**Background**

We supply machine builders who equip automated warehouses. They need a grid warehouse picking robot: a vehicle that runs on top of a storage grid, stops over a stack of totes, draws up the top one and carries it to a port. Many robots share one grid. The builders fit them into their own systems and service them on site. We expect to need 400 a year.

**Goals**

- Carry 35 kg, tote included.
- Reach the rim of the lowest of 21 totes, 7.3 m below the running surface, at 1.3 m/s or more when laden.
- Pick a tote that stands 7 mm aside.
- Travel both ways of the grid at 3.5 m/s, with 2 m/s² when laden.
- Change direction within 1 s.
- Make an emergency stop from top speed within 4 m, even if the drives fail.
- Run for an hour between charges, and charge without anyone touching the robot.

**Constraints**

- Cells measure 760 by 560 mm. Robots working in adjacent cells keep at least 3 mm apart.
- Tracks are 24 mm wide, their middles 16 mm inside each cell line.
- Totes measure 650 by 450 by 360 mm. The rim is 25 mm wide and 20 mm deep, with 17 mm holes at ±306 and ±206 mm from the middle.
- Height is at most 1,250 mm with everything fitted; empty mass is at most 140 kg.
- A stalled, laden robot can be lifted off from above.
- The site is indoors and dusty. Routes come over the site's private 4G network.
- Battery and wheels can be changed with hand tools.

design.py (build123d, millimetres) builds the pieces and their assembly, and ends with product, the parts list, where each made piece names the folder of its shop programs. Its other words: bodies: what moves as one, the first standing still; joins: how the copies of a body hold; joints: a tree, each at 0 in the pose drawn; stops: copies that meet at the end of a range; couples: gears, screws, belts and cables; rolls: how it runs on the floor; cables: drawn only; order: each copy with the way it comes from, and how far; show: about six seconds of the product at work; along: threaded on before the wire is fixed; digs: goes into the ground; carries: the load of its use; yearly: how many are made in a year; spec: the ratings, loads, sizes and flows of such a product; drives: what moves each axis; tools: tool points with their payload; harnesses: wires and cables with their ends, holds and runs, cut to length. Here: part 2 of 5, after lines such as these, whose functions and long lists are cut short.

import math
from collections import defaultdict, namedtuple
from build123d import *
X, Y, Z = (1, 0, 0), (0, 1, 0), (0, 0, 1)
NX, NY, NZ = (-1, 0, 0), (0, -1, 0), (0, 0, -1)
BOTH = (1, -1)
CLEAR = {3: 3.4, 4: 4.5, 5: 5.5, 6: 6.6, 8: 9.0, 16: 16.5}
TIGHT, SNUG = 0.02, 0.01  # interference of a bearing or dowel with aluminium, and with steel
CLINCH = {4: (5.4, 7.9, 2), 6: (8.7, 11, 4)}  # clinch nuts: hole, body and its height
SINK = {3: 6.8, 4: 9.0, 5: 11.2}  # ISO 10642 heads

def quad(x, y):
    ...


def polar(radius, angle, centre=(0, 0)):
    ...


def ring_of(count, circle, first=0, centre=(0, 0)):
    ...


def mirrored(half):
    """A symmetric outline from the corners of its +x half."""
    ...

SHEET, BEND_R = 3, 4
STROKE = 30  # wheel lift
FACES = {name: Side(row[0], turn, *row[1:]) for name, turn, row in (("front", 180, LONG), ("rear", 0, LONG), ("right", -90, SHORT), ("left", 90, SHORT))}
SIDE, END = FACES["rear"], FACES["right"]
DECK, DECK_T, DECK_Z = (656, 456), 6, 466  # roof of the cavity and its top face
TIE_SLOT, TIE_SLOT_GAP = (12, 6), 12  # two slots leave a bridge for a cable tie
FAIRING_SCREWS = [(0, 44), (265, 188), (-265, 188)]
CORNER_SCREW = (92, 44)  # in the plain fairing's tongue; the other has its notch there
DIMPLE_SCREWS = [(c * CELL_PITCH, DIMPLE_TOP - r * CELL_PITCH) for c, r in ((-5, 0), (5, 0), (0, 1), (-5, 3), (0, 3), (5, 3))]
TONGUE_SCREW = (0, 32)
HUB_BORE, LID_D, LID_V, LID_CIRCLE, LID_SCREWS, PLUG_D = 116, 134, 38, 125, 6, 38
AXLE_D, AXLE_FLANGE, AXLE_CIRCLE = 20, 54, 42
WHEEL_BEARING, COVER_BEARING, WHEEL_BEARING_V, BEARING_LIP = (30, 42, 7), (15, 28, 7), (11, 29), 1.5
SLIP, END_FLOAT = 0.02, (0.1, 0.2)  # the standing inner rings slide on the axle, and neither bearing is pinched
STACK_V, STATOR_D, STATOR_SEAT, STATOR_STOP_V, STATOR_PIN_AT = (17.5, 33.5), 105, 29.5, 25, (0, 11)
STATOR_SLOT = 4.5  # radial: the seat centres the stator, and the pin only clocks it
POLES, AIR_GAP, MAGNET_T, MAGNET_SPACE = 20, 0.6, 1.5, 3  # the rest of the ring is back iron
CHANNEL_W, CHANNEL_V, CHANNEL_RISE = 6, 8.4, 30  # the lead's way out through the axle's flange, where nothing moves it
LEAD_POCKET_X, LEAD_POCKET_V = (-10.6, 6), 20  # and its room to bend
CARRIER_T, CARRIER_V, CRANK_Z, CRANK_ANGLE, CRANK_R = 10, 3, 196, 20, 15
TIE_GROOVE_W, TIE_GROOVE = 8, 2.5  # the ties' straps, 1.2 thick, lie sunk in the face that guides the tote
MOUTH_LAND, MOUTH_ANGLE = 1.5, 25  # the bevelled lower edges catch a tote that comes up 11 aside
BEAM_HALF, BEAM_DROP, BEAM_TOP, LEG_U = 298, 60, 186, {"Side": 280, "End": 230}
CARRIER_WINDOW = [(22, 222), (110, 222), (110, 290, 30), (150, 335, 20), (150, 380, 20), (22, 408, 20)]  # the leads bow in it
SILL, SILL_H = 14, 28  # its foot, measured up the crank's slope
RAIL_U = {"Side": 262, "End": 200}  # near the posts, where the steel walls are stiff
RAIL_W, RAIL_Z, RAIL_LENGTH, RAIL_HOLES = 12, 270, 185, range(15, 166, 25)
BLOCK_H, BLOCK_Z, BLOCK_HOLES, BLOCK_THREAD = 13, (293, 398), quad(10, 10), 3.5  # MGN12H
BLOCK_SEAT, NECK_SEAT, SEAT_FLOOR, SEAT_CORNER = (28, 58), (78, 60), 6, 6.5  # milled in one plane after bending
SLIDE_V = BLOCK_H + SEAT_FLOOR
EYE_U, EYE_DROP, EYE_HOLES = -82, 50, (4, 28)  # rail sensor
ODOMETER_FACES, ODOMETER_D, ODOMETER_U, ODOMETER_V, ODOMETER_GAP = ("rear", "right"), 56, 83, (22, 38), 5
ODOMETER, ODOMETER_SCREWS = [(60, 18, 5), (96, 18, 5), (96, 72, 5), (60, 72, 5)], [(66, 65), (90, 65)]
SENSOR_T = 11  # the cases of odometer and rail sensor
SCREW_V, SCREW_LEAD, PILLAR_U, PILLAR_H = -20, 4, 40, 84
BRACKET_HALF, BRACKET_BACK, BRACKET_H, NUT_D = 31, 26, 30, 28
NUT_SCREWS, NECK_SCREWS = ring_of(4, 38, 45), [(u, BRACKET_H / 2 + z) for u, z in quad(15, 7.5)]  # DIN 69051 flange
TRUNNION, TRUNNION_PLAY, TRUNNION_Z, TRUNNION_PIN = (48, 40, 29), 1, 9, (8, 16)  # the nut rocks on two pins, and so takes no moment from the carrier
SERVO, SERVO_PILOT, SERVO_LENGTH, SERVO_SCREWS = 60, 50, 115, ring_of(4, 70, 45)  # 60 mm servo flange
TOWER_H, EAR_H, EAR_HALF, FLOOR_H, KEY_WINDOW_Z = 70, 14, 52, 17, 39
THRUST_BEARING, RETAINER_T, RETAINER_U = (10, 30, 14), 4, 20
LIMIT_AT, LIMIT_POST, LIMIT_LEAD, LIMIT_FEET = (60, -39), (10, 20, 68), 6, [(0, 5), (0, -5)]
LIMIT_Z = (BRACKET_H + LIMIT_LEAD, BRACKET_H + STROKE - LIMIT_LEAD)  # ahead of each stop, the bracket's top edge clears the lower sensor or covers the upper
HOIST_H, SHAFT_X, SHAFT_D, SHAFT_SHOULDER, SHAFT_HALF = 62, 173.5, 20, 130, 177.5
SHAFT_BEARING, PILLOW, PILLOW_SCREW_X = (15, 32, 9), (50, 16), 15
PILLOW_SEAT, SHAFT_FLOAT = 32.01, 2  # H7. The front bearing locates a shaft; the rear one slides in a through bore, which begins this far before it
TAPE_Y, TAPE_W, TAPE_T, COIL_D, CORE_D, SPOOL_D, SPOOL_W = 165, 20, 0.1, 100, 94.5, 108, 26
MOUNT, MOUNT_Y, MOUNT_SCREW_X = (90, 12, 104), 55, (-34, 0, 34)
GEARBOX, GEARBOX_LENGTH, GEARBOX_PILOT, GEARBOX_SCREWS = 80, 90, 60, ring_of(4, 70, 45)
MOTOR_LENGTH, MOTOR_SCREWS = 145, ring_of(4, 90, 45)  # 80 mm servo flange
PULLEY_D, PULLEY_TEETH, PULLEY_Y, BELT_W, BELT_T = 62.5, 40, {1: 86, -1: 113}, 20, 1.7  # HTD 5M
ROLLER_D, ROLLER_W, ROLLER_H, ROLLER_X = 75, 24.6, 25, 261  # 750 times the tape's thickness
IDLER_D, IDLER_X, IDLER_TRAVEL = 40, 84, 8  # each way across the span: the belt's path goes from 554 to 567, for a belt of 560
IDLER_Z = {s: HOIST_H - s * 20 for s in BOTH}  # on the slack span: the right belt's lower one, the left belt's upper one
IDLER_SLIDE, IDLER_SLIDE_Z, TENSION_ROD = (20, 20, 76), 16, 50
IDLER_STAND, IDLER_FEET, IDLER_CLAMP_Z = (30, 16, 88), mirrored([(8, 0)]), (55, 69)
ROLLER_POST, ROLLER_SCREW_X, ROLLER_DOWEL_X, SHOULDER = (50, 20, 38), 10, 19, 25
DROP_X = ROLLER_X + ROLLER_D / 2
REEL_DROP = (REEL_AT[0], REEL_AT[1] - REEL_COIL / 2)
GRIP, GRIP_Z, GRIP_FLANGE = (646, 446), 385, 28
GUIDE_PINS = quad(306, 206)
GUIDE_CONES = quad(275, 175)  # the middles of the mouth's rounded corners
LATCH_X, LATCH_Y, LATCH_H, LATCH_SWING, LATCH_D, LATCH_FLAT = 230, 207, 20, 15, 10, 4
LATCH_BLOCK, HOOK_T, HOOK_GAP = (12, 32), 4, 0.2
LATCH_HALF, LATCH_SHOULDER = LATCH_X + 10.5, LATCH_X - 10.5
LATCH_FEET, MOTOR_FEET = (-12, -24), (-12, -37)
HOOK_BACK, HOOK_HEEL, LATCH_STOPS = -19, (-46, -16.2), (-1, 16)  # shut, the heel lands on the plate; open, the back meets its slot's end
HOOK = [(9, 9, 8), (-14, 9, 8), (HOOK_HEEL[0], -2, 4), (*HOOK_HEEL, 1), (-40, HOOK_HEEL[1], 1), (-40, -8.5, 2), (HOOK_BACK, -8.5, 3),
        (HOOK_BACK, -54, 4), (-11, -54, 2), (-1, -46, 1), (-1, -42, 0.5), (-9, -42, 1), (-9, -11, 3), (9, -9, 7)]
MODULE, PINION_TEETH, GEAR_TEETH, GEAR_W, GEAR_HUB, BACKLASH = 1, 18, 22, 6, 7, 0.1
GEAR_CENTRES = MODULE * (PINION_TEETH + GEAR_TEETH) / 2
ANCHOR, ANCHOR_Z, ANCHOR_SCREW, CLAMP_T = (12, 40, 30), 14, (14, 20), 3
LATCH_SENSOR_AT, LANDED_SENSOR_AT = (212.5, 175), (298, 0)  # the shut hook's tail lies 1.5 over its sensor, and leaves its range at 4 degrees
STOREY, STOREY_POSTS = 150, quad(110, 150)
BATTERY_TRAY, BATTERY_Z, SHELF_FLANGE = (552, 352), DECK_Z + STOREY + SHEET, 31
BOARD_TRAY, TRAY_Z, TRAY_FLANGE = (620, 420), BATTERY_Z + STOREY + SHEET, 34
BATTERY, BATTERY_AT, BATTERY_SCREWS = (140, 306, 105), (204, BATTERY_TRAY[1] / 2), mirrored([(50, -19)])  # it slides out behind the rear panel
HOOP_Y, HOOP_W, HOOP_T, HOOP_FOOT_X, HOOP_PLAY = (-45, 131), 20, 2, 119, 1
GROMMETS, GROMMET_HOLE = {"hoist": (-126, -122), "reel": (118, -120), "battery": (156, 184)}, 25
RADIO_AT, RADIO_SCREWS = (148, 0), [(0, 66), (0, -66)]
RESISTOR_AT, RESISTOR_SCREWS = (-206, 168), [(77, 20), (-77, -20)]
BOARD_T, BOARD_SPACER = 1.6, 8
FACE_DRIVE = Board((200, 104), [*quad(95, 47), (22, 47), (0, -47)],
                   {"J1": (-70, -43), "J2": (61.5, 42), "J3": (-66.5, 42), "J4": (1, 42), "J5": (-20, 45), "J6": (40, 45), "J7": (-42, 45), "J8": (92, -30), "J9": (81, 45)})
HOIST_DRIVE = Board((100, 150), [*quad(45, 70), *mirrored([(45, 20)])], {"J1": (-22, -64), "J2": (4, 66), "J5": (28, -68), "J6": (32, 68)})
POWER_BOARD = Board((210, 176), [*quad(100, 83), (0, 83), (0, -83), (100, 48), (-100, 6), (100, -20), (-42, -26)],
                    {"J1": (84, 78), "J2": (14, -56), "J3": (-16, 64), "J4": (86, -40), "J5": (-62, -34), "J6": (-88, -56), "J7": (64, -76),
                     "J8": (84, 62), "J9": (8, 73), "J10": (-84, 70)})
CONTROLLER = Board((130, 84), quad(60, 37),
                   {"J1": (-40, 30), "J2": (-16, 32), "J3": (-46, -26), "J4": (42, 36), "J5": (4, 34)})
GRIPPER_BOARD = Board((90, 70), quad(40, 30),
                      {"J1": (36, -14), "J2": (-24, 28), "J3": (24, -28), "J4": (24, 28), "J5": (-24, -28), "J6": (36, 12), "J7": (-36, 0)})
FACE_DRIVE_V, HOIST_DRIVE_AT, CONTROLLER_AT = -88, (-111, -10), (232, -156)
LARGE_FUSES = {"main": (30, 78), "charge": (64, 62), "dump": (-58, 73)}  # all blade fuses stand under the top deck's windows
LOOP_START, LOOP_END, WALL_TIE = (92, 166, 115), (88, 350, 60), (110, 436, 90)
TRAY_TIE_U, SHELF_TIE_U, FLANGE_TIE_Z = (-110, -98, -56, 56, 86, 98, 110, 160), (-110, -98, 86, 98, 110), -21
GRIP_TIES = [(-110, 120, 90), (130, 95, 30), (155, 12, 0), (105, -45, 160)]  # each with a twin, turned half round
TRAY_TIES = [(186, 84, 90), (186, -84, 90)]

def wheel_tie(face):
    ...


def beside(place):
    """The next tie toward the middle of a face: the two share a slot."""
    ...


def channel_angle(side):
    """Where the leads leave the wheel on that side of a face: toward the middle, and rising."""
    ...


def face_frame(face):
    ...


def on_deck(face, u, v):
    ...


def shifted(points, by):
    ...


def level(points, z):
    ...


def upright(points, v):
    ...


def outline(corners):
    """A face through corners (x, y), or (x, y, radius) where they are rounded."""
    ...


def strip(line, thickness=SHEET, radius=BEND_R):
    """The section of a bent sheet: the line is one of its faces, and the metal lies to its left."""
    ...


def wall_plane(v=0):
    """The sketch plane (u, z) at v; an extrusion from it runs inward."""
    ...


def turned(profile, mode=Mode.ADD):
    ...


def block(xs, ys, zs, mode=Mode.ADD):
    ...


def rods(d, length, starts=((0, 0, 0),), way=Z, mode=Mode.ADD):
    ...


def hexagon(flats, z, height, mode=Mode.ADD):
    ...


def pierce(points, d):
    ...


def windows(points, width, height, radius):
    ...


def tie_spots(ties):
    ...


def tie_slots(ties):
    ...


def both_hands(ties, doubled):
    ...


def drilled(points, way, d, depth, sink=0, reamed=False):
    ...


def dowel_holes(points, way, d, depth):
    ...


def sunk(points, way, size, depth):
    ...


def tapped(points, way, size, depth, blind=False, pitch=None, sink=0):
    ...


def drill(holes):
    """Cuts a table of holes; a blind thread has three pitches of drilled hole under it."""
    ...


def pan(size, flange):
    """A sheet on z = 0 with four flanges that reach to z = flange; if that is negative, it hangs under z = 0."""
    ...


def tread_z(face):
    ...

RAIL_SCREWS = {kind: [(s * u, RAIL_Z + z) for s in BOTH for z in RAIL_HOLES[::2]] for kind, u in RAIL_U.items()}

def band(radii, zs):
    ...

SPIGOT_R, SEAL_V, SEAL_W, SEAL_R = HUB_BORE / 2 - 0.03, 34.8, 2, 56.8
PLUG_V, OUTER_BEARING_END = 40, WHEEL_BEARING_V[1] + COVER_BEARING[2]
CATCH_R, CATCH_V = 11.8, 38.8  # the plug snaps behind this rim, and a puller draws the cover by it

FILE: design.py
def make_centre_plug():
    with BuildPart() as plug:
        turned([(0, PLUG_V), (CATCH_R - 1.7, PLUG_V), (CATCH_R - 1.5, PLUG_V - 2.6), (CATCH_R - 0.3, PLUG_V - 2.6), (CATCH_R + 0.4, CATCH_V - 0.3),
                (CATCH_R + 0.4, CATCH_V), (CATCH_R - 0.05, CATCH_V), (CATCH_R - 0.05, PLUG_V),
                (PLUG_D / 2, PLUG_V), (PLUG_D / 2 - 0.1, PLUG_V + 2, 0.8), (0, PLUG_V + 2)])
    return plug.part


AXLE_R, CLIP_T, FLANGE_V = AXLE_D / 2, 1, (CARRIER_V, 9.2)
STUB_R, STATOR_R, AXLE_SEAT_R = (COVER_BEARING[0] - SLIP) / 2, (STATOR_SEAT + TIGHT) / 2, (WHEEL_BEARING[0] - SLIP) / 2
INNER_BEARING_END, COLLAR_R = WHEEL_BEARING_V[0] + WHEEL_BEARING[2], 16.7
AXLE_FRONT = [(STUB_R - 0.5, 39.3), (STUB_R, 38.8), (STUB_R, STATOR_STOP_V), (STATOR_R - 0.3, STATOR_STOP_V), (STATOR_R, STATOR_STOP_V - 0.8),
              (STATOR_R, INNER_BEARING_END), (AXLE_SEAT_R, INNER_BEARING_END - 0.5), (AXLE_SEAT_R, WHEEL_BEARING_V[0]), (COLLAR_R, WHEEL_BEARING_V[0]), (COLLAR_R, FLANGE_V[1]),
              (AXLE_FLANGE / 2 - 0.4, FLANGE_V[1]), (AXLE_FLANGE / 2, FLANGE_V[1] - 0.4), (AXLE_FLANGE / 2, FLANGE_V[0])]
AXLE_SPIGOT = [(AXLE_R - 0.5, -2), (AXLE_R - 0.02, -1.5), (AXLE_R - 0.02, FLANGE_V[0])]
CLIP_R, CLIP_V = 7.15, OUTER_BEARING_END + END_FLOAT[0]
CLIP_GROOVE = band((CLIP_R, STUB_R + 1), (CLIP_V, CLIP_V + 1.1))  # DIN 471, 15
AXLE_FLANGE_HOLES = tapped(level(ring_of(4, AXLE_CIRCLE, 45), FLANGE_V[0]), Z, 5, FLANGE_V[1] - FLANGE_V[0])
LEAD_HOLE = drilled([(LEAD_POCKET_X[0], 0, LEAD_POCKET_V)], Z, CHANNEL_W, STATOR_STOP_V - LEAD_POCKET_V)
AXLE_HOLES = dowel_holes([(*STATOR_PIN_AT, STATOR_STOP_V)], NZ, 4 - SNUG, 7)


def make_axle():
    with BuildPart() as axle:
        turned([(0, AXLE_SPIGOT[0][1]), *AXLE_SPIGOT, *AXLE_FRONT[::-1], (0, AXLE_FRONT[0][1])])
        turned(CLIP_GROOVE, Mode.SUBTRACT)
        for end, roof in ((AXLE_FLANGE, CHANNEL_V), (LEAD_POCKET_X[1], LEAD_POCKET_V)):
            with BuildSketch(Plane.XY.offset(roof)):
                SlotCenterPoint(((LEAD_POCKET_X[0] + end) / 2, 0), (end, 0), CHANNEL_W)
            extrude(amount=AXLE_SPIGOT[0][1] - roof, mode=Mode.SUBTRACT)
        drill([*AXLE_HOLES, *LEAD_HOLE, *AXLE_FLANGE_HOLES])
    return axle.part


# ---------------------------------------------------------------- carriers and wheel lifts
BLOCK_SCREWS = {kind: [p for s in BOTH for z in BLOCK_Z for p in shifted(BLOCK_HOLES, (s * u, z))] for kind, u in RAIL_U.items()}


def axle_screws(face, side):
    return ring_of(4, AXLE_CIRCLE, channel_angle(side) + 45, (side * face.wheel_u, face.wheel_z))


def eye_screws(face):
    return [(EYE_U + 6, face.wheel_z - EYE_DROP + z) for z in EYE_HOLES]


def odometer_screws(face):
    return shifted(ODOMETER_SCREWS, (0, tread_z(face)))


def rail_key_holes(face):
    """Each rail screw lies free of the blocks at one end of the stroke."""
    return [(u, z - STROKE * any(abs(z - block_z) < BLOCK_SEAT[1] / 2 for block_z in BLOCK_Z)) for u, z in RAIL_SCREWS[face.kind]]


def tie_grooves(face):
    """The ends (u, z) of each groove: it joins the holes of one tie, or of two side by side."""
    ends = [(polar(-TIE_SLOT_GAP / 2, first[2] + 90, first), polar(TIE_SLOT_GAP / 2, last[2] + 90, last))
            for first, last in ((wheel_tie(face), wheel_tie(face)), (LOOP_START, beside(LOOP_START)))]
    return [[(round(s * u, 2), round(z, 2)) for u, z in pair] for pair in ends for s in BOTH]


def carrier_holes(face):
    ties = [spot[:2] for spot in tie_spots(both_hands([wheel_tie(face), LOOP_START], [LOOP_START]))]
    return [*drilled([(s * face.wheel_u, CARRIER_V, face.wheel_z) for s in BOTH], NY, AXLE_D, CARRIER_T, reamed=True),
            *tapped(upright([*eye_screws(face), *odometer_screws(face)], CARRIER_V), NY, 3, CARRIER_T),
            *tapped(upright([*FAIRING_SCREWS, CORNER_SCREW] if face.kind == "Side" else [TONGUE_SCREW], CARRIER_V), NY, 4, CARRIER_T),
            *tapped(upright(DIMPLE_SCREWS if face.kind == "End" else [], SLIDE_V), NY, 4, CARRIER_T),
            *drilled([*upright(ties, CARRIER_V), *upright(rail_key_holes(face), SLIDE_V)], NY, TIE_SLOT[1], CARRIER_T),
            *drilled(upright(BLOCK_SCREWS[face.kind], SLIDE_V), NY, CLEAR[3], CARRIER_T),
            *sunk(upright(shifted(NECK_SCREWS, (0, DECK_Z)), SLIDE_V), NY, 5, CARRIER_T),
            *sunk(upright([p for s in BOTH for p in axle_screws(face, s)], CARRIER_V - CARRIER_T), Y, 5, CARRIER_T)]


def carrier_seats(face):
    with BuildSketch(wall_plane(BLOCK_H)) as seats:
        with Locations(*mirrored([(RAIL_U[face.kind], z) for z in BLOCK_Z])):
            RectangleRounded(*BLOCK_SEAT, SEAT_CORNER)
        with Locations((0, DECK_Z - 0.5)):
            RectangleRounded(*NECK_SEAT, SEAT_CORNER, align=(Align.CENTER, Align.MIN))
    return seats.sketch


def mouth_bevel(face):
    """The wedge (v, z) that is taken off the lower edge."""
    low, inner = face.wheel_z - BEAM_DROP, CARRIER_V - CARRIER_T
    return [(CARRIER_V - MOUTH_LAND, low), (inner, low + (CARRIER_T - MOUTH_LAND) / math.tan(math.radians(MOUTH_ANGLE))), (inner, low)]


def carrier(face):
    """A cranked plate: the wheel beam lies under the cavity wall and guides the tote, the slide stands out on the guide blocks."""
    low, top, leg = face.wheel_z - BEAM_DROP, DECK_Z + BRACKET_H + 4, LEG_U[face.kind]
    crank_top = CRANK_Z + (SLIDE_V - CARRIER_V) / math.tan(math.radians(CRANK_ANGLE))
    beam = [(BEAM_HALF, low, 6), (BEAM_HALF, BEAM_TOP, 6), (leg, BEAM_TOP, 5)] if face.kind == "Side" else [(leg, low, 25)]
    (near, _), (far, _) = CARRIER_WINDOW[:2]
    with BuildPart() as plate:
        with BuildSketch(Plane.YZ):
            add(strip([(CARRIER_V, low), (CARRIER_V, CRANK_Z), (SLIDE_V, crank_top), (SLIDE_V, top)], CARRIER_T, CRANK_R))
        extrude(amount=BEAM_HALF, both=True)
        with BuildSketch(wall_plane()):
            add(outline(mirrored([*beam, (leg, 444, 10), (42, top, 15)])))
            for s in BOTH:
                add(outline([(s * u, *rest) for u, *rest in CARRIER_WINDOW]), mode=Mode.SUBTRACT)
            windows(mirrored([(WALL_TIE[0] - TIE_SLOT_GAP / 2, WALL_TIE[1] - face.raised)]), 48, 32, 15)  # a finger reaches the ties on the wall
        extrude(amount=2 * SLIDE_V, both=True, mode=Mode.INTERSECT)
        with BuildSketch(Plane((0, CARRIER_V, CRANK_Z), x_dir=X, z_dir=(0, *polar(1, 180 - CRANK_ANGLE)))):  # the windows end in the slope
            with Locations(*mirrored([((near + far) / 2, SILL + SILL_H / 2)])):
                RectangleRounded(far - near, SILL_H, 8)
        extrude(amount=CARRIER_T, mode=Mode.SUBTRACT)
        extrude(carrier_seats(face), CARRIER_T, mode=Mode.SUBTRACT)
        extrude(Plane.YZ * outline(mouth_bevel(face)), BEAM_HALF, both=True, mode=Mode.SUBTRACT)
        with BuildSketch(wall_plane(CARRIER_V - CARRIER_T + TIE_GROOVE)):
            for a, b in tie_grooves(face):
                SlotCenterPoint((Vector(a) + Vector(b)) / 2, a, TIE_GROOVE_W)
        extrude(amount=TIE_GROOVE, mode=Mode.SUBTRACT)
        drill(carrier_holes(face))
    return plate.part


def make_side_carrier():
    return carrier(SIDE)


def make_end_carrier():
    return carrier(END)


BRACKET_FRONT, FORK_HALF, FORK_ROOT = BLOCK_H - SCREW_V, (TRUNNION[0] + TRUNNION_PLAY) / 2, TRUNNION[1] / 2 + TRUNNION_PLAY
BRACKET_HOLES = [*tapped(upright(NECK_SCREWS, BRACKET_FRONT), NY, 5, BRACKET_FRONT - FORK_ROOT),
                 *(h for s in BOTH for h in drilled([(s * BRACKET_HALF, 0, TRUNNION_Z)], (-s, 0, 0), TRUNNION_PIN[0] + 0.03, BRACKET_HALF - FORK_HALF, reamed=True))]
TRUNNION_TOP_HOLES = tapped(level(NUT_SCREWS, BRACKET_H), NZ, 5, 12, blind=True)
TRUNNION_PIN_HOLES = [h for s in BOTH for h in drilled([(s * TRUNNION[0] / 2, 0, TRUNNION_Z)], (-s, 0, 0), TRUNNION_PIN[0] - TIGHT, 12, reamed=True)]


def make_nut_bracket():
    with BuildPart() as bracket:
        with BuildSketch():
            add(outline(mirrored([(FORK_HALF, FORK_ROOT, 6.5), (FORK_HALF, -BRACKET_BACK, 2), (BRACKET_HALF, -BRACKET_BACK, 2), (BRACKET_HALF, BRACKET_FRONT, 2)])))
        extrude(amount=BRACKET_H)
        drill(BRACKET_HOLES)
    return bracket.part


def make_nut_trunnion():
    with BuildPart() as trunnion:
        with BuildSketch(Plane.XY.offset(BRACKET_H)):
            RectangleRounded(*TRUNNION[:2], 7)
        extrude(amount=-TRUNNION[2])
        drill([*drilled([(0, 0, BRACKET_H)], NZ, NUT_D, TRUNNION[2], NUT_D + 1), *TRUNNION_TOP_HOLES])
        drill(TRUNNION_PIN_HOLES)
    return trunnion.part


PILLAR = [(7.5, 0), (8, 0.5), (8, BRACKET_H + STROKE), (12, BRACKET_H + STROKE), (12, PILLAR_H - 0.5), (11.5, PILLAR_H)]  # its head is the upper stop
PILLAR_HOLES = [*tapped([(0, 0, 0)], Z, 8, 18, blind=True), *tapped([(0, 0, PILLAR_H)], NZ, 8, 18, blind=True)]


def make_lift_pillar():
    with BuildPart() as pillar:
        turned([(0, 0), *PILLAR, (0, PILLAR_H)])
        drill(PILLAR_HOLES)
    return pillar.part


TOWER_HOLES = [*tapped(level(SERVO_SCREWS, TOWER_H), NZ, 5, 12, blind=True)]
TOWER_FOOT_HOLES = [*drilled([(s * PILLAR_U, 0, 0) for s in BOTH], Z, CLEAR[8], EAR_H), *drilled([(s * RETAINER_U, 0, 0) for s in BOTH], Z, CLEAR[4], FLOOR_H)]
TOWER_WINDOW = drilled([(0, SERVO / 2, KEY_WINDOW_Z)], NY, 24, 10)


def make_lift_housing():
    with BuildPart() as housing:
        with BuildSketch():
            add(outline(mirrored([(SERVO / 2, -SERVO / 2), (EAR_HALF, -12, 6), (EAR_HALF, 12, 6), (SERVO / 2, SERVO / 2)])))
        extrude(amount=EAR_H)
        with BuildSketch():
            RectangleRounded(SERVO, SERVO, 3)
        extrude(amount=TOWER_H)
        drill([*drilled([(0, 0, TOWER_H)], NZ, SERVO_PILOT, TOWER_H - FLOOR_H, SERVO_PILOT + 1), *drilled([(0, 0, 0)], Z, THRUST_BEARING[1] - 4, FLOOR_H)])
        drill([*drilled([(0, 0, 0)], Z, *THRUST_BEARING[1:], THRUST_BEARING[1] + 1), *TOWER_HOLES, *TOWER_FOOT_HOLES, *TOWER_WINDOW])
    return housing.part


RETAINER_HOLES = tapped([(s * RETAINER_U, 0, 0) for s in BOTH], NZ, 4, RETAINER_T)


def make_bearing_retainer():
    with BuildPart() as fork:
        with BuildSketch():
            add(outline(mirrored([(27, -20, 6), (27, 16, 4), (12.5, 16, 2), (12.5, -12.5, 12.5)])))
        extrude(amount=-RETAINER_T)
        drill(RETAINER_HOLES)
    return fork.part


SENSOR_POST_HOLES = [*tapped([(LIMIT_POST[0] / 2, 0, z) for z in LIMIT_Z], NX, 8, LIMIT_POST[0], pitch=1), *tapped(level(LIMIT_FEET, 0), Z, 4, 8, blind=True)]


def make_sensor_post():
    with BuildPart() as post:
        Box(*LIMIT_POST, align=(Align.CENTER, Align.CENTER, Align.MIN))
        drill(SENSOR_POST_HOLES)
    return post.part


# ---------------------------------------------------------------- hoist
JOURNAL_R = SHAFT_BEARING[0] / 2
SHAFT_END = [(JOURNAL_R - 0.6, SHAFT_HALF), (JOURNAL_R - 0.02, SHAFT_HALF - 0.6), (JOURNAL_R - 0.02, SHAFT_SHOULDER + 10), (JOURNAL_R + SNUG / 2, SHAFT_SHOULDER + 9),
             (JOURNAL_R + SNUG / 2, SHAFT_SHOULDER), (SHAFT_D / 2, SHAFT_SHOULDER)]
KEY_LENGTH = 20
KEYSEATS = [*((s * TAPE_Y, 5, JOURNAL_R - 3) for s in BOTH), *((y, 6, SHAFT_D / 2 - 3.5) for y in PULLEY_Y.values())]  # DIN 6885: place, width, floor
SHAFT_HOLES = [h for s in BOTH for h in tapped([(0, 0, s * SHAFT_HALF)], (0, 0, -s), 5, 12, blind=True)]


def make_hoist_shaft():
    with BuildPart() as shaft:
        turned([(0, -SHAFT_HALF), *((r, -z) for r, z in SHAFT_END), *SHAFT_END[::-1], (0, SHAFT_HALF)])
        for z, width, floor in KEYSEATS:
            with BuildSketch(Plane.YZ.offset(floor)):
                with Locations((0, z)):
                    SlotOverall(KEY_LENGTH, width, rotation=90)
            extrude(amount=width, mode=Mode.SUBTRACT)
        drill(SHAFT_HOLES)
    return shaft.part


DOWEL_SLIP = 4.02  # the dowels stay in the deck
PILLOW_HOLES = [*tapped([(s * PILLOW_SCREW_X, -HOIST_H, PILLOW[1] / 2) for s in BOTH], Y, 6, 12, blind=True), *dowel_holes([(0, -HOIST_H, PILLOW[1] / 2)], Y, DOWEL_SLIP, 7)]
PILLOW_RETAINER_HOLES = drilled([(s * RETAINER_U, 0, 0) for s in BOTH], Z, CLEAR[4], PILLOW[1])
PILLOW_OUTLINE = mirrored([(PILLOW[0] / 2, -HOIST_H, 1), (PILLOW[0] / 2, PILLOW[0] / 2, PILLOW[0] / 2)])


def make_bearing_block():
    with BuildPart() as pillow:
        with BuildSketch():
            add(outline(PILLOW_OUTLINE))
            pierce([(0, 0)], SHAFT_BEARING[1] - 4)
        extrude(amount=PILLOW[1])
        drill([*drilled([(0, 0, 0)], Z, PILLOW_SEAT, SHAFT_BEARING[2], PILLOW_SEAT + 1), *PILLOW_HOLES, *PILLOW_RETAINER_HOLES])
    return pillow.part


def make_floating_block():
    with BuildPart() as pillow:
        with BuildSketch():
            add(outline(PILLOW_OUTLINE))
        extrude(amount=PILLOW[1])
        drill([*drilled([(0, 0, 0)], Z, PILLOW_SEAT, PILLOW[1], PILLOW_SEAT + 1), *PILLOW_HOLES])
    return pillow.part


MOUNT_FACE_HOLES = drilled(level(GEARBOX_SCREWS, 0), Z, CLEAR[6], MOUNT[1])
MOUNT_FOOT_HOLES = tapped([(x, -HOIST_H, MOUNT[1] / 2) for x in MOUNT_SCREW_X], Y, 6, 12, blind=True)


def make_hoist_mount():
    with BuildPart() as mount:
        with BuildSketch():
            add(outline(mirrored([(MOUNT[0] / 2, -HOIST_H, 1), (MOUNT[0] / 2, MOUNT[2] - HOIST_H, 12)])))
        extrude(amount=MOUNT[1])
        drill([*drilled([(0, 0, 0)], Z, GEARBOX_PILOT, MOUNT[1], GEARBOX_PILOT + 1), *MOUNT_FACE_HOLES, *MOUNT_FOOT_HOLES])
    return mount.part


SPOOL_NOSE = SHAFT_SHOULDER + SHAFT_BEARING[2] - TAPE_Y
SPOOL_GROOVE = band((CORE_D / 2, SPOOL_D), (-TAPE_W / 2 - 0.5, TAPE_W / 2 + 0.5))
SPOOL_LIGHTENING = drilled(level(ring_of(6, 60, 30), SPOOL_W / 2), NZ, 20, SPOOL_W)
TAPE_SCREW_HOLE = tapped([(CORE_D / 2, 0, 0)], NX, 4, 12, blind=True, sink=SINK[4] + 0.6)
SPOOL_KEYWAY = (5, JOURNAL_R + 2.3)
SPOOL_OUTSIDE = [(11.5, SPOOL_NOSE), (12, SPOOL_NOSE + 0.5), (12, -SPOOL_W / 2), (SPOOL_D / 2, -SPOOL_W / 2), (SPOOL_D / 2, SPOOL_W / 2)]
SPOOL_BORE = [(JOURNAL_R + 0.5, SPOOL_NOSE), (JOURNAL_R, SPOOL_NOSE + 0.5), (JOURNAL_R, SPOOL_W / 2)]


def make_tape_spool():
    with BuildPart() as spool:
        turned([*SPOOL_OUTSIDE, *SPOOL_BORE[::-1]])
        turned(SPOOL_GROOVE, Mode.SUBTRACT)
        block((0, SPOOL_KEYWAY[1]), (-SPOOL_KEYWAY[0] / 2, SPOOL_KEYWAY[0] / 2), (SPOOL_NOSE, SPOOL_W), Mode.SUBTRACT)
        drill([*SPOOL_LIGHTENING, *TAPE_SCREW_HOLE])
    return spool.part


NEEDLE, ROLLER_BORE = (10, 14, 15), 13.94
ROLLER_FLANGE, ROLLER_TRACK = 2.5, TAPE_W + 1


def roller_track(d):
    return band((d / 2, d), (-ROLLER_TRACK / 2, ROLLER_TRACK / 2))


def flanged_roller(d):
    with BuildPart() as roller:
        Cylinder(d / 2 + ROLLER_FLANGE, ROLLER_W)
        turned(roller_track(d), Mode.SUBTRACT)
        drill(drilled([(0, 0, ROLLER_W / 2)], NZ, ROLLER_BORE, ROLLER_W, NEEDLE[1] + 1))
    return roller.part


def make_guide_roller():
    return flanged_roller(ROLLER_D)


def make_belt_idler():
    return flanged_roller(IDLER_D)


ROLLER_POST_HOLES = [*tapped([(0, -ROLLER_POST[1] / 2, ROLLER_H)], Y, 8, ROLLER_POST[1]), *tapped([(s * ROLLER_SCREW_X, 0, 0) for s in BOTH], Z, 5, 12, blind=True),
                     *dowel_holes([(s * ROLLER_DOWEL_X, 0, 0) for s in BOTH], Z, DOWEL_SLIP, 7)]


def make_roller_post():
    with BuildPart() as post:
        Box(*ROLLER_POST, align=(Align.CENTER, Align.CENTER, Align.MIN))
        drill(ROLLER_POST_HOLES)
    return post.part


IDLER_SLIDE_HOLES = [*tapped([(0, -IDLER_SLIDE[1] / 2, z) for z in IDLER_Z.values()], Y, 8, IDLER_SLIDE[1]),
                     *tapped([(0, IDLER_SLIDE[1] / 2, z) for z in IDLER_CLAMP_Z], NY, 6, IDLER_SLIDE[1]), *tapped([(0, 0, IDLER_SLIDE_Z)], Z, 6, 14, blind=True)]
IDLER_STAND_HOLES = tapped(level(IDLER_FEET, 0), Z, 6, 12, blind=True)


def make_idler_slide():
    """One piece serves both belts: the right one's idler goes in its lower hole, the left one's in its upper."""
    with BuildPart() as slide:
        with Locations((0, 0, IDLER_SLIDE_Z)):
            Box(*IDLER_SLIDE, align=(Align.CENTER, Align.CENTER, Align.MIN))
        drill(IDLER_SLIDE_HOLES)
    return slide.part


def idler_slot():
    low, high = IDLER_CLAMP_Z
    with BuildSketch(wall_plane(IDLER_STAND[1] / 2)) as slot:
        SlotCenterPoint((0, (low + high) / 2), (0, high + IDLER_TRAVEL), CLEAR[6])
    return slot.sketch


def make_idler_stand():
    with BuildPart() as stand:
        Box(*IDLER_STAND, align=(Align.CENTER, Align.CENTER, Align.MIN))
        extrude(idler_slot(), IDLER_STAND[1], mode=Mode.SUBTRACT)
        drill(IDLER_STAND_HOLES)
    return stand.part


# ---------------------------------------------------------------- gripper
def twins(points):
    """Each point and its twin, turned half round."""
    return [(s * p[0], s * p[1], *p[2:]) for p in points for s in BOTH]


HOOK_X = [x + s * (LATCH_BLOCK[0] / 2 + HOOK_GAP + HOOK_T / 2) for x in (LATCH_X, -LATCH_X) for s in BOTH]
LATCH_SCREWS = [*((s * LATCH_X, LATCH_Y + y) for s in BOTH for y in LATCH_FEET), *((0, LATCH_Y + y) for y in MOTOR_FEET)]
HOOK_SLOT = (HOOK_BACK / math.cos(math.radians(LATCH_STOPS[1])) - LATCH_H * math.tan(math.radians(LATCH_STOPS[1])), 1)
ADJUSTERS = quad(DROP_X - ANCHOR[0] / 2, TAPE_Y)
TERMINAL_SCREWS = shifted([(0, 22), (0, -22)], REEL_DROP)
GRIPPER_HOLES = tapped(level([*GRIPPER_BOARD.holes, *twins([LATCH_SENSOR_AT, LANDED_SENSOR_AT]), *TERMINAL_SCREWS], SHEET), NZ, 3, SHEET)


def make_gripper_plate():
    with BuildPart() as plate:
        pan(GRIP, GRIP_FLANGE)
        with BuildSketch():
            with Locations(*twins([(x, LATCH_Y + sum(HOOK_SLOT) / 2) for x in HOOK_X])):
                RectangleRounded(HOOK_T + 1.5, HOOK_SLOT[1] - HOOK_SLOT[0], 0.7)
            with Locations(*twins([(-175, 70)])):
                RectangleRounded(90, 80, 15)
            for points, d in (([*GUIDE_PINS, *GUIDE_CONES, *ADJUSTERS, *twins([(LANDED_SENSOR_AT[0] + 7, 0)])], CLEAR[6]), (twins(LATCH_SCREWS), CLEAR[4])):
                with Locations(*points):
                    Circle(d / 2)
        extrude(amount=SHEET, mode=Mode.SUBTRACT)
        extrude(tie_slots(twins(GRIP_TIES)), SHEET, mode=Mode.SUBTRACT)
        drill(GRIPPER_HOLES)
    return plate.part


GUIDE_PIN = [(0.5, -35), (7, -10), (7, -0.5), (6.5, 0)]
GUIDE_PIN_HOLE = tapped([(0, 0, 0)], NZ, 6, 14, blind=True)


def make_guide_pin():
    with BuildPart() as pin:
        turned([(0, GUIDE_PIN[0][1]), *GUIDE_PIN, (0, 0)])
        drill(GUIDE_PIN_HOLE)
    return pin.part


GUIDE_CONE = [(3, -60), (22, -35), (22, -14), (20, -12), (8, -12), (8, 0)]  # full width where the pins begin; the neck leaves room for the tape adjusters' nuts
GUIDE_CONE_HOLE = tapped([(0, 0, 0)], NZ, 6, 14, blind=True)


def make_guide_cone():
    """It enters the tote's mouth ahead of the pins and hooks."""
    with BuildPart() as cone:
        turned([(0, GUIDE_CONE[0][1]), *GUIDE_CONE, (0, 0)])
        drill(GUIDE_CONE_HOLE)
    return cone.part


BUSH_D, LATCH_BASE, LATCH_BLOCK_Y, MOTOR_BLOCK_Y = 12, SHEET - LATCH_H, (-31, 9), (-45, 9)
GEARMOTOR_SCREW_Z, GEARMOTOR_PILOT = (11, -11), 12
BUSH_HOLE = drilled([(LATCH_BLOCK[0] / 2, 0, 0)], NX, BUSH_D, LATCH_BLOCK[0], BUSH_D + 0.8, reamed=True)
LATCH_BLOCK_HOLES = [*BUSH_HOLE, *tapped([(0, y, LATCH_BASE) for y in LATCH_FEET], Z, 4, 8, blind=True)]
MOTOR_BLOCK_HOLES = [*BUSH_HOLE, *tapped([(0, y, LATCH_BASE) for y in MOTOR_FEET], Z, 4, 8, blind=True),
                     *drilled([(LATCH_BLOCK[0] / 2, -GEAR_CENTRES, 0)], NX, GEARMOTOR_PILOT, LATCH_BLOCK[0], reamed=True),
                     *sunk([(LATCH_BLOCK[0] / 2, -GEAR_CENTRES, z) for z in GEARMOTOR_SCREW_Z], NX, 3, LATCH_BLOCK[0])]


def latch_support(span, holes):
    with BuildPart() as support:
        block((-LATCH_BLOCK[0] / 2, LATCH_BLOCK[0] / 2), span, (LATCH_BASE, LATCH_BASE + LATCH_BLOCK[1]))
        drill(holes)
    return support.part


def make_latch_block():
    return latch_support(LATCH_BLOCK_Y, LATCH_BLOCK_HOLES)


def make_latch_motor_block():
    return latch_support(MOTOR_BLOCK_Y, MOTOR_BLOCK_HOLES)


LATCH_SHAFT_HOLES = [h for s in BOTH for h in tapped([(s * LATCH_HALF, 0, 0)], (-s, 0, 0), 4, 10, blind=True)]
GEAR_X = LATCH_BLOCK[0] / 2 + 1
LATCH_FLATS = [(LATCH_SHOULDER, LATCH_HALF), (GEAR_X + GEAR_W - 1, GEAR_X + GEAR_W + GEAR_HUB + 1), (-LATCH_HALF, -LATCH_SHOULDER)]


def make_latch_shaft():
    with BuildPart() as shaft:
        rods(LATCH_D, 2 * LATCH_HALF, [(-LATCH_HALF, 0, 0)], X)
        for span in LATCH_FLATS:
            block(span, (-LATCH_D, LATCH_D), (LATCH_FLAT, LATCH_D), Mode.SUBTRACT)
        drill(LATCH_SHAFT_HOLES)
    return shaft.part


def make_hook():
    """The toe lies inboard of the pivot, so that the tote's weight holds it shut."""
    with BuildSketch() as eye:
        Circle(LATCH_D / 2 + 0.05)
        with Locations((0, LATCH_FLAT + 0.05)):
            Rectangle(LATCH_D, LATCH_D, align=(Align.CENTER, Align.MIN), mode=Mode.SUBTRACT)
    with BuildPart() as hook:
        with BuildSketch(Plane.YZ):
            add(outline(HOOK))
            add(eye.sketch, mode=Mode.SUBTRACT)
        extrude(amount=HOOK_T / 2, both=True)
    return hook.part


def involute_wheel(teeth):
    """A spur gear's outline, 20 degrees, with a tooth on +x."""
    pitch, angle = MODULE * teeth / 2, math.radians(20)
    base, tip, root = pitch * math.cos(angle), pitch + MODULE, pitch - 1.25 * MODULE
    roll = lambda r: math.tan(math.acos(base / r)) - math.acos(base / r)
    half = lambda r: math.degrees((math.pi * MODULE / 2 - BACKLASH) / (2 * pitch) + roll(pitch) - roll(max(r, base)))
    radii, edges = [base + (tip - base) * k / 4 for k in range(5)], []
    for middle in (k * 360 / teeth for k in range(teeth)):
        rise, fall = ([Vector(polar(r, middle + s * half(r))) for r in (root, *radii)] for s in (-1, 1))
        edges += [Edge.make_line(*rise[:2]), Edge.make_spline(rise[1:]), Edge.make_three_point_arc(rise[-1], polar(tip, middle), fall[-1]),
                  Edge.make_spline(fall[:0:-1]), Edge.make_line(fall[1], fall[0]),
                  Edge.make_three_point_arc(fall[0], polar(root, middle + 180 / teeth), polar(root, middle + 360 / teeth - half(root)))]
    return Face(Wire(edges))


Gear = namedtuple("Gear", "teeth hub bore phase")

PINION, GEAR = Gear(PINION_TEETH, 14, 6, 0), Gear(GEAR_TEETH, 18, LATCH_D, 180 / GEAR_TEETH)


def gear_screw_hole(gear):
    return tapped([(gear.hub / 2, 0, GEAR_W + GEAR_HUB / 2)], NX, 3, (gear.hub - gear.bore) / 2 + 0.5)


def spur_gear(gear):
    with BuildPart() as wheel:
        with BuildSketch():
            add(involute_wheel(gear.teeth), rotation=gear.phase)
        extrude(amount=GEAR_W)
        rods(gear.hub, GEAR_W + GEAR_HUB)
        rods(gear.bore + 0.02, GEAR_W + GEAR_HUB, mode=Mode.SUBTRACT)
        drill(gear_screw_hole(gear))
    return wheel.part


def make_latch_pinion():
    return spur_gear(PINION)


def make_latch_gear():
    return spur_gear(GEAR)


ANCHOR_SCREWS = [(s * ANCHOR_SCREW[0], ANCHOR_SCREW[1]) for s in BOTH]
ANCHOR_HOLES = [*tapped([(ANCHOR[0] / 2, *p) for p in ANCHOR_SCREWS], NX, 4, ANCHOR[0]), *tapped([(0, 0, 0)], Z, 6, 14, blind=True)]


def make_tape_anchor():
    with BuildPart() as anchor:
        Box(*ANCHOR, align=(Align.CENTER, Align.CENTER, Align.MIN))
        drill(ANCHOR_HOLES)
    return anchor.part


def make_tape_clamp():
    with BuildPart() as clamp:
        with BuildSketch(Plane.YZ):
            with Locations((0, ANCHOR_SCREW[1])):
                RectangleRounded(ANCHOR[1], 2 * (ANCHOR[2] - ANCHOR_SCREW[1]), 2)
            pierce(ANCHOR_SCREWS, CLEAR[4])
        extrude(amount=CLAMP_T)
    return clamp.part


# ---------------------------------------------------------------- trays and boards
def tray_edge(size, face):
    return size[face.kind == "Side"] / 2 - face.out


def flange_ties(size, us):
    slots = tie_slots([(u, FLANGE_TIE_Z, 90) for u in us])
    for face in FACES.values():
        extrude(face_frame(face) * wall_plane(tray_edge(size, face)).location * slots, SHEET, mode=Mode.SUBTRACT)


HOOP_FOOT, HOOP_EAR = (HOOP_FOOT_X, 0), (BATTERY_TRAY[0] / 2, BATTERY_SCREWS[0][1])  # (x, z) of a hoop's two screws
BATTERY_TRAY_HOLES = [h for (x, z), way in ((HOOP_FOOT, NZ), (HOOP_EAR, NX)) for h in tapped([(x, y, z) for y in HOOP_Y], way, 4, SHEET)]


def make_battery_hoop():
    """It guides the pack, and keeps it from tipping while it is drawn."""
    inboard, high = BATTERY_AT[0] - BATTERY[0] / 2 - HOOP_PLAY, BATTERY[2] + HOOP_PLAY
    with BuildPart() as hoop:
        with BuildSketch(Plane.XZ):
            add(strip([(HOOP_FOOT_X - 7, 0), (inboard, 0), (inboard, high), (HOOP_EAR[0], high), (HOOP_EAR[0], -SHELF_FLANGE)], HOOP_T, HOOP_T))
        extrude(amount=HOOP_W / 2, both=True)
        for at, way in ((HOOP_FOOT, Z), (HOOP_EAR, X)):
            rods(CLEAR[4], HOOP_T, upright([at], 0), way, Mode.SUBTRACT)
    return hoop.part


def make_battery_tray():
    with BuildPart() as tray:
        pan(BATTERY_TRAY, -SHELF_FLANGE)
        flange_ties(BATTERY_TRAY, SHELF_TIE_U)
        rods(CLINCH[6][0], SHEET, upright(shifted(BATTERY_SCREWS, (BATTERY_AT[0], 0)), BATTERY_AT[1]), NY, Mode.SUBTRACT)
        for points, d in ((STOREY_POSTS, CLEAR[8]), ([GROMMETS["hoist"], GROMMETS["reel"]], GROMMET_HOLE)):
            rods(d, SHEET, level(points, 0), NZ, Mode.SUBTRACT)
        drill(BATTERY_TRAY_HOLES)
    return tray.part


TRAY_SPACERS = [*(on_deck(f, u, v + FACE_DRIVE_V) for f in FACES.values() for u, v in FACE_DRIVE.holes), *POWER_BOARD.holes, *shifted(CONTROLLER.holes, CONTROLLER_AT)]
BOARD_TRAY_HOLES = tapped(level(TRAY_SPACERS, 0), NZ, 3, SHEET)
TRAY_NUTS = [*shifted(RADIO_SCREWS, RADIO_AT), *shifted(RESISTOR_SCREWS, RESISTOR_AT)]


def make_electronics_tray():
    with BuildPart() as tray:
        pan(BOARD_TRAY, -TRAY_FLANGE)
        for points, d in ((STOREY_POSTS, CLEAR[8]), (GROMMETS.values(), GROMMET_HOLE), (TRAY_NUTS, CLINCH[4][0])):
            rods(d, SHEET, level(points, 0), NZ, Mode.SUBTRACT)
        extrude(tie_slots(TRAY_TIES), -SHEET, mode=Mode.SUBTRACT)
        flange_ties(BOARD_TRAY, TRAY_TIE_U)
        drill(BOARD_TRAY_HOLES)
    return tray.part


def bare_board(board, pegs=()):
    with BuildPart() as laminate:
        with BuildSketch():
            Rectangle(*board.size)
            for points, d in ((board.holes, 3.2), *pegs):
                pierce(points, d)
        extrude(amount=BOARD_T)
    return laminate.part


def make_face_drive():
    return bare_board(FACE_DRIVE)


def make_hoist_drive():
    return bare_board(HOIST_DRIVE)


def make_power_board():
    return bare_board(POWER_BOARD, [(LARGE_FUSES.values(), 2.4), (shifted(mirrored([(10.87, -3)]), POWER_BOARD.sockets["J10"]), 3)])


def make_controller():
    return bare_board(CONTROLLER)


def make_gripper_board():
    return bare_board(GRIPPER_BOARD)


# ---------------------------------------------------------------- standard parts
CAP_HEADS = {3: (5.5, 2.5), 4: (7, 3), 5: (8.5, 4), 6: (10, 5), 8: (13, 6)}
BUTTON_HEADS = {3: (5.7, 2), 4: (7.6, 2.5), 5: (9.5, 3), 6: (10.5, 4)}


def shank(d, length):
    return [(0, -length), (0.39 * d, -length), (d / 2, 0.11 * d - length)]


def make_cap_screw(d, length):
    head, key = CAP_HEADS[d]
    with BuildPart() as screw:
        turned([*shank(d, length), (d / 2, 0), (head / 2, 0), (head / 2, 0.9 * d), (0.45 * head, d), (0, d)])
        hexagon(key, 0.45 * d, d, Mode.SUBTRACT)
    return screw.part


def make_button_screw(d, length):
    head, key = BUTTON_HEADS[d]
    with BuildPart() as screw:
        turned([*shank(d, length), (d / 2, 0), (head / 2, 0), (head / 2, 0.08 * d), (0.42 * head, 0.3 * d), (0.38 * d, 0.55 * d), (0, 0.55 * d)])
        hexagon(0.95 * key, 0.2 * d, d, Mode.SUBTRACT)
    return screw.part


def make_block_screw():
    with BuildPart() as screw:
        add(make_button_screw(3, 10))
        rods(7, 1, way=NZ)
    return screw.part


def make_countersunk_screw(d, length):
    with BuildPart() as screw:
        turned([*shank(d, length), (d / 2, (d - SINK[d]) / 2), (SINK[d] / 2 - 0.05, -0.05), (SINK[d] / 2 - 0.05, 0), (0, 0)])
        hexagon(BUTTON_HEADS[d][1], -0.44 * d, d, Mode.SUBTRACT)
    return screw.part


def make_set_screw(d, length):
    with BuildPart() as screw:
        turned([*shank(d, length), (d / 2, 0), (0, 0)])
        hexagon(d / 2, -0.55 * d, d, Mode.SUBTRACT)
    return screw.part


def make_nut(d, flats, height):
    with BuildPart() as nut:
        hexagon(flats, 0, height)
        rods(d, height, mode=Mode.SUBTRACT)
    return nut.part


def make_round(*profile):
    """Washers, bushes, pins and other plain round parts."""
    with BuildPart() as part:
        turned(list(profile))
    return part.part


def make_ring(bore, outside, low, high):
    return make_round(*band((bore / 2, outside / 2), (low, high)))


def inner_ring_d(bore, outside):
    return bore + 0.32 * (outside - bore)


def make_inner_ring(bore, outside, width):
    return make_ring(bore, inner_ring_d(bore, outside), 0, width)


def make_outer_ring(bore, outside, width):
    seal, race = inner_ring_d(bore, outside) / 2 + 0.03, (outside - 0.28 * (outside - bore)) / 2
    return make_round((seal, 0.3), (race, 0.3), (race, 0), (outside / 2, 0), (outside / 2, width), (race, width), (race, width - 0.3), (seal, width - 0.3))


def make_spacer(d, flats, length, stud):
    with BuildPart() as spacer:
        hexagon(flats, 0, length)
        rods(d, stud, way=NZ)
        rods(d, spacer_depth(d, length), [(0, 0, length)], NZ, Mode.SUBTRACT)
    return spacer.part


def spacer_depth(d, length):
    return min(2.5 * d, length - 1.5)


def make_key(width):
    with BuildPart() as key:
        with BuildSketch(Plane.YZ):
            SlotOverall(KEY_LENGTH - 0.2, width, rotation=90)
        extrude(amount=width)
    return key.part


def make_o_ring():
    """Stretched onto its groove, whose depth of 1.2 squeezes it by a fifth."""
    with BuildPart() as seal:
        Torus(SEAL_R + 0.75, 0.75)
    return seal.part


def make_circlip():
    with BuildPart() as clip:
        turned(band((CLIP_R, 9.5), (0, CLIP_T)))
        block((0, AXLE_D), (-1.5, 1.5), (0, CLIP_T), Mode.SUBTRACT)
    return clip.part


def make_shoulder_screw():
    with BuildPart() as screw:
        turned([*shank(8, 12), (4, 0), (4.98, 0), (4.98, SHOULDER), (8, SHOULDER), (8, SHOULDER + 7), (0, SHOULDER + 7)])
        hexagon(5, SHOULDER + 3, 4, Mode.SUBTRACT)
    return screw.part


# ---------------------------------------------------------------- bought units
PULLER_HOLES = ring_of(2, 56, 90)


def make_stator():
    """Eighteen wound teeth on a spider, with the encoder's read head and two threads for a puller."""
    first, last, seat, eye = INNER_BEARING_END + END_FLOAT[0], WHEEL_BEARING_V[1], STATOR_SEAT / 2, STUB_R + 0.1
    with BuildPart() as stator:
        turned([(seat, first), (COLLAR_R, first), (COLLAR_R, 19), (35, 19), (35, STACK_V[0]), (STATOR_D / 2, STACK_V[0]), (STATOR_D / 2, STACK_V[1]),
                (35, STACK_V[1]), (35, 28), (9.5, 28), (9.5, last), (eye, last), (eye, STATOR_STOP_V), (seat, STATOR_STOP_V)])
        with Locations((0, 0, sum(STACK_V) / 2)):
            with PolarLocations(44, 18):
                Box(12, 11, 22.5)
            with PolarLocations(STATOR_D / 2, 18, 10):
                Box(6, 2, 22.5, mode=Mode.SUBTRACT)
        block((-32, -23.6), (-7, 7), (28, 33))
        with BuildSketch(Plane.XY.offset(STATOR_STOP_V)):
            with Locations(STATOR_PIN_AT):
                SlotOverall(STATOR_SLOT, DOWEL_SLIP, rotation=90)
        extrude(amount=last - STATOR_STOP_V, mode=Mode.SUBTRACT)
        rods(5, last - first, level(PULLER_HOLES, first), mode=Mode.SUBTRACT)
    return stator.part


def make_magnet_ring():
    with BuildPart() as ring:
        turned(band((STATOR_D / 2 + AIR_GAP, HUB_BORE / 2 - 0.03), STACK_V))
        with Locations((0, 0, sum(STACK_V) / 2)):
            with PolarLocations(STATOR_D / 2 + AIR_GAP, POLES):
                Box(2 * MAGNET_T, MAGNET_SPACE, 20, mode=Mode.SUBTRACT)
    return ring.part


def make_guide_rail():
    with BuildPart() as rail:
        with BuildSketch():
            add(outline(mirrored([(6, 0), (6, 4), (4.8, 5.2), (6, 6.4), (6, 8)])))
        extrude(amount=RAIL_LENGTH)
        rods(3.5, 8, [(0, 0, z) for z in RAIL_HOLES], Y, Mode.SUBTRACT)
        rods(6, 8, [(0, 3.5, z) for z in RAIL_HOLES], Y, Mode.SUBTRACT)
    return rail.part


def make_guide_block():
    with BuildPart() as guide:
        with BuildSketch():
            add(outline(mirrored([(6.03, 8.03), (6.03, 6.38), (4.85, 5.2), (6.03, 4.02), (6.03, 3), (13.5, 3), (13.5, BLOCK_H)])))
        extrude(amount=22.7, both=True)
        rods(3, BLOCK_THREAD, upright(BLOCK_HOLES, BLOCK_H), NY, Mode.SUBTRACT)
    return guide.part


def make_rail_sensor():
    with BuildPart() as sensor:
        block((-10, 10), (0, SENSOR_T), (0, 32))
        rods(6, 1, [(-3, SENSOR_T / 2, 0)], NZ)
        rods(3.2, SENSOR_T, [(6, 0, z) for z in EYE_HOLES], Y, Mode.SUBTRACT)
    return sensor.part


def make_odometer():
    with BuildPart() as case:
        with BuildSketch(wall_plane(CARRIER_V + SENSOR_T)):
            add(outline(ODOMETER))
            pierce(ODOMETER_SCREWS, 3.2)
            pierce([(ODOMETER_U, ODOMETER_D / 2)], 8.06)
        extrude(amount=SENSOR_T)
    return case.part


def make_odometer_wheel():
    (back, front), r = ODOMETER_V, ODOMETER_D / 2
    return make_round((0, CARRIER_V + 1), (4, CARRIER_V + 1), (4, back), (r, back, 1.5), (r, front, 1.5), (r - 4, front), (r - 5, front - 1), (5, front - 1), (5, front + 1, 1), (0, front + 1))


SENSOR_LENGTH = 45


def make_proximity_sensor(nut_z):
    with BuildPart() as sensor:
        rods(8, SENSOR_LENGTH)
        hexagon(13, nut_z, 3)
    return sensor.part


LOCK_Z = PILLAR_H + THRUST_BEARING[2]
COUPLING_Z, COUPLING_GRIP = PILLAR_H + KEY_WINDOW_Z, 8


def make_ball_screw():
    with BuildPart() as screw:
        turned([(0, 2), (7.95, 2), (7.95, PILLAR_H), (5, PILLAR_H), (5, LOCK_Z + 7), (4, LOCK_Z + 7), (4, COUPLING_Z - 2), (0, COUPLING_Z - 2)])
        block((-4, 4), (3.5, 4), (LOCK_Z + 9, COUPLING_Z), Mode.SUBTRACT)
    return screw.part


def make_ball_nut():
    with BuildPart() as nut:
        turned([(8, -28), (NUT_D / 2 - 0.03, -28), (NUT_D / 2 - 0.03, 0), (24, 0), (24, 10), (8, 10)])
        block((-24, 24), (-20, 20), (-28, 10), Mode.INTERSECT)
        rods(CLEAR[5], 10, level(NUT_SCREWS, 0), mode=Mode.SUBTRACT)
    return nut.part


def make_coupling():
    with BuildPart() as coupling:
        turned([(4.01, -15), (15, -15), (15, -3.5), (13, -3.5), (13, 3.5), (15, 3.5), (15, 15), (7.01, 15), (7.01, 0), (4.01, 0)])
        rods(4, 15, [(0, 0, s * COUPLING_GRIP) for s in BOTH], Y, Mode.SUBTRACT)
    return coupling.part


def make_servo_case(side, length, pilot, screws, hole, shaft):
    """A servo with brake and encoder: its flange on z = 0, its body above."""
    half, waist = side / 2, screws[0][0] - hole
    with BuildPart() as case:
        with BuildSketch():
            RectangleRounded(side, side, 4)
            pierce(screws, hole)
        extrude(amount=7)
        with BuildSketch():
            add(outline(mirrored([(waist, -half), (waist, -waist, hole), (half, -waist), (half, waist), (waist, waist, hole), (waist, half)])))
        extrude(amount=length)
        rods(pilot - 0.04, 3, way=NZ)
        rods(shaft + 0.06, 63, [(0, 0, -3)], mode=Mode.SUBTRACT)
    return case.part


def make_motor_shaft(d, out, inside):
    with BuildPart() as shaft:
        rods(d, out + inside, [(0, 0, -out)])
        block((-d, d), (d / 2 - 0.5, d), (-out, 14 - out), Mode.SUBTRACT)
    return shaft.part


INPUT_SCREW_Z, INPUT_KEY_Z, INPUT_KEY_FLOOR = 64, 67, 6  # DIN 6885 on a shaft of 19


def make_keyed_motor_shaft():
    with BuildPart() as shaft:
        rods(19, 95, [(0, 0, -35)])
        with BuildSketch(wall_plane(INPUT_KEY_FLOOR)):
            with Locations((0, INPUT_KEY_Z - GEARBOX_LENGTH)):
                SlotOverall(KEY_LENGTH, 6, rotation=90)
        extrude(amount=-6, mode=Mode.SUBTRACT)
    return shaft.part


def make_gearbox_case():
    with BuildPart() as case:
        rods(GEARBOX, GEARBOX_LENGTH)
        with BuildSketch(Plane.XY.offset(GEARBOX_LENGTH)):
            RectangleRounded(GEARBOX, GEARBOX, 4)
        extrude(amount=-28)
        rods(GEARBOX_PILOT - 0.04, 3, way=NZ)
        turned([(0, -3), (12.53, -3), (12.53, 45), (22, 45), (22, GEARBOX_LENGTH - 4), (35, GEARBOX_LENGTH - 4), (35, GEARBOX_LENGTH), (0, GEARBOX_LENGTH)], Mode.SUBTRACT)
        rods(6, 12, level(GEARBOX_SCREWS, 0), mode=Mode.SUBTRACT)
        rods(8, GEARBOX, [(0, 0, INPUT_SCREW_Z)], Y, Mode.SUBTRACT)
        rods(6, 12, level(MOTOR_SCREWS, GEARBOX_LENGTH), NZ, Mode.SUBTRACT)
    return case.part


def make_gearbox_output():
    with BuildPart() as shaft:
        turned([(0, -72), (9, -72), (SHAFT_D / 2, -71), (SHAFT_D / 2, -5), (12.5, -5), (12.5, 50), (6.05, 50), (6.05, 38), (0, 38)])
        with BuildSketch(Plane.YZ.offset(KEYSEATS[-1][2])):
            with Locations(*((0, MOUNT_Y - y) for y in PULLEY_Y.values())):
                SlotOverall(KEY_LENGTH, 6, rotation=90)
        extrude(amount=6, mode=Mode.SUBTRACT)
    return shaft.part


def make_gearbox_input():
    with BuildPart() as hub:
        turned([(0, 39), (6, 39), (6, 50.1), (21.97, 50.1), (21.97, GEARBOX_LENGTH - 6), (9.51, GEARBOX_LENGTH - 6), (9.51, 54), (0, 54)])
        block((-3.01, 3.01), (0, INPUT_KEY_FLOOR + 6.3), (54, GEARBOX_LENGTH), Mode.SUBTRACT)
        rods(6, 22, [(0, 0, INPUT_SCREW_Z)], Y, Mode.SUBTRACT)
    return hub.part


KEY_TOP = KEYSEATS[-1][2] + 6
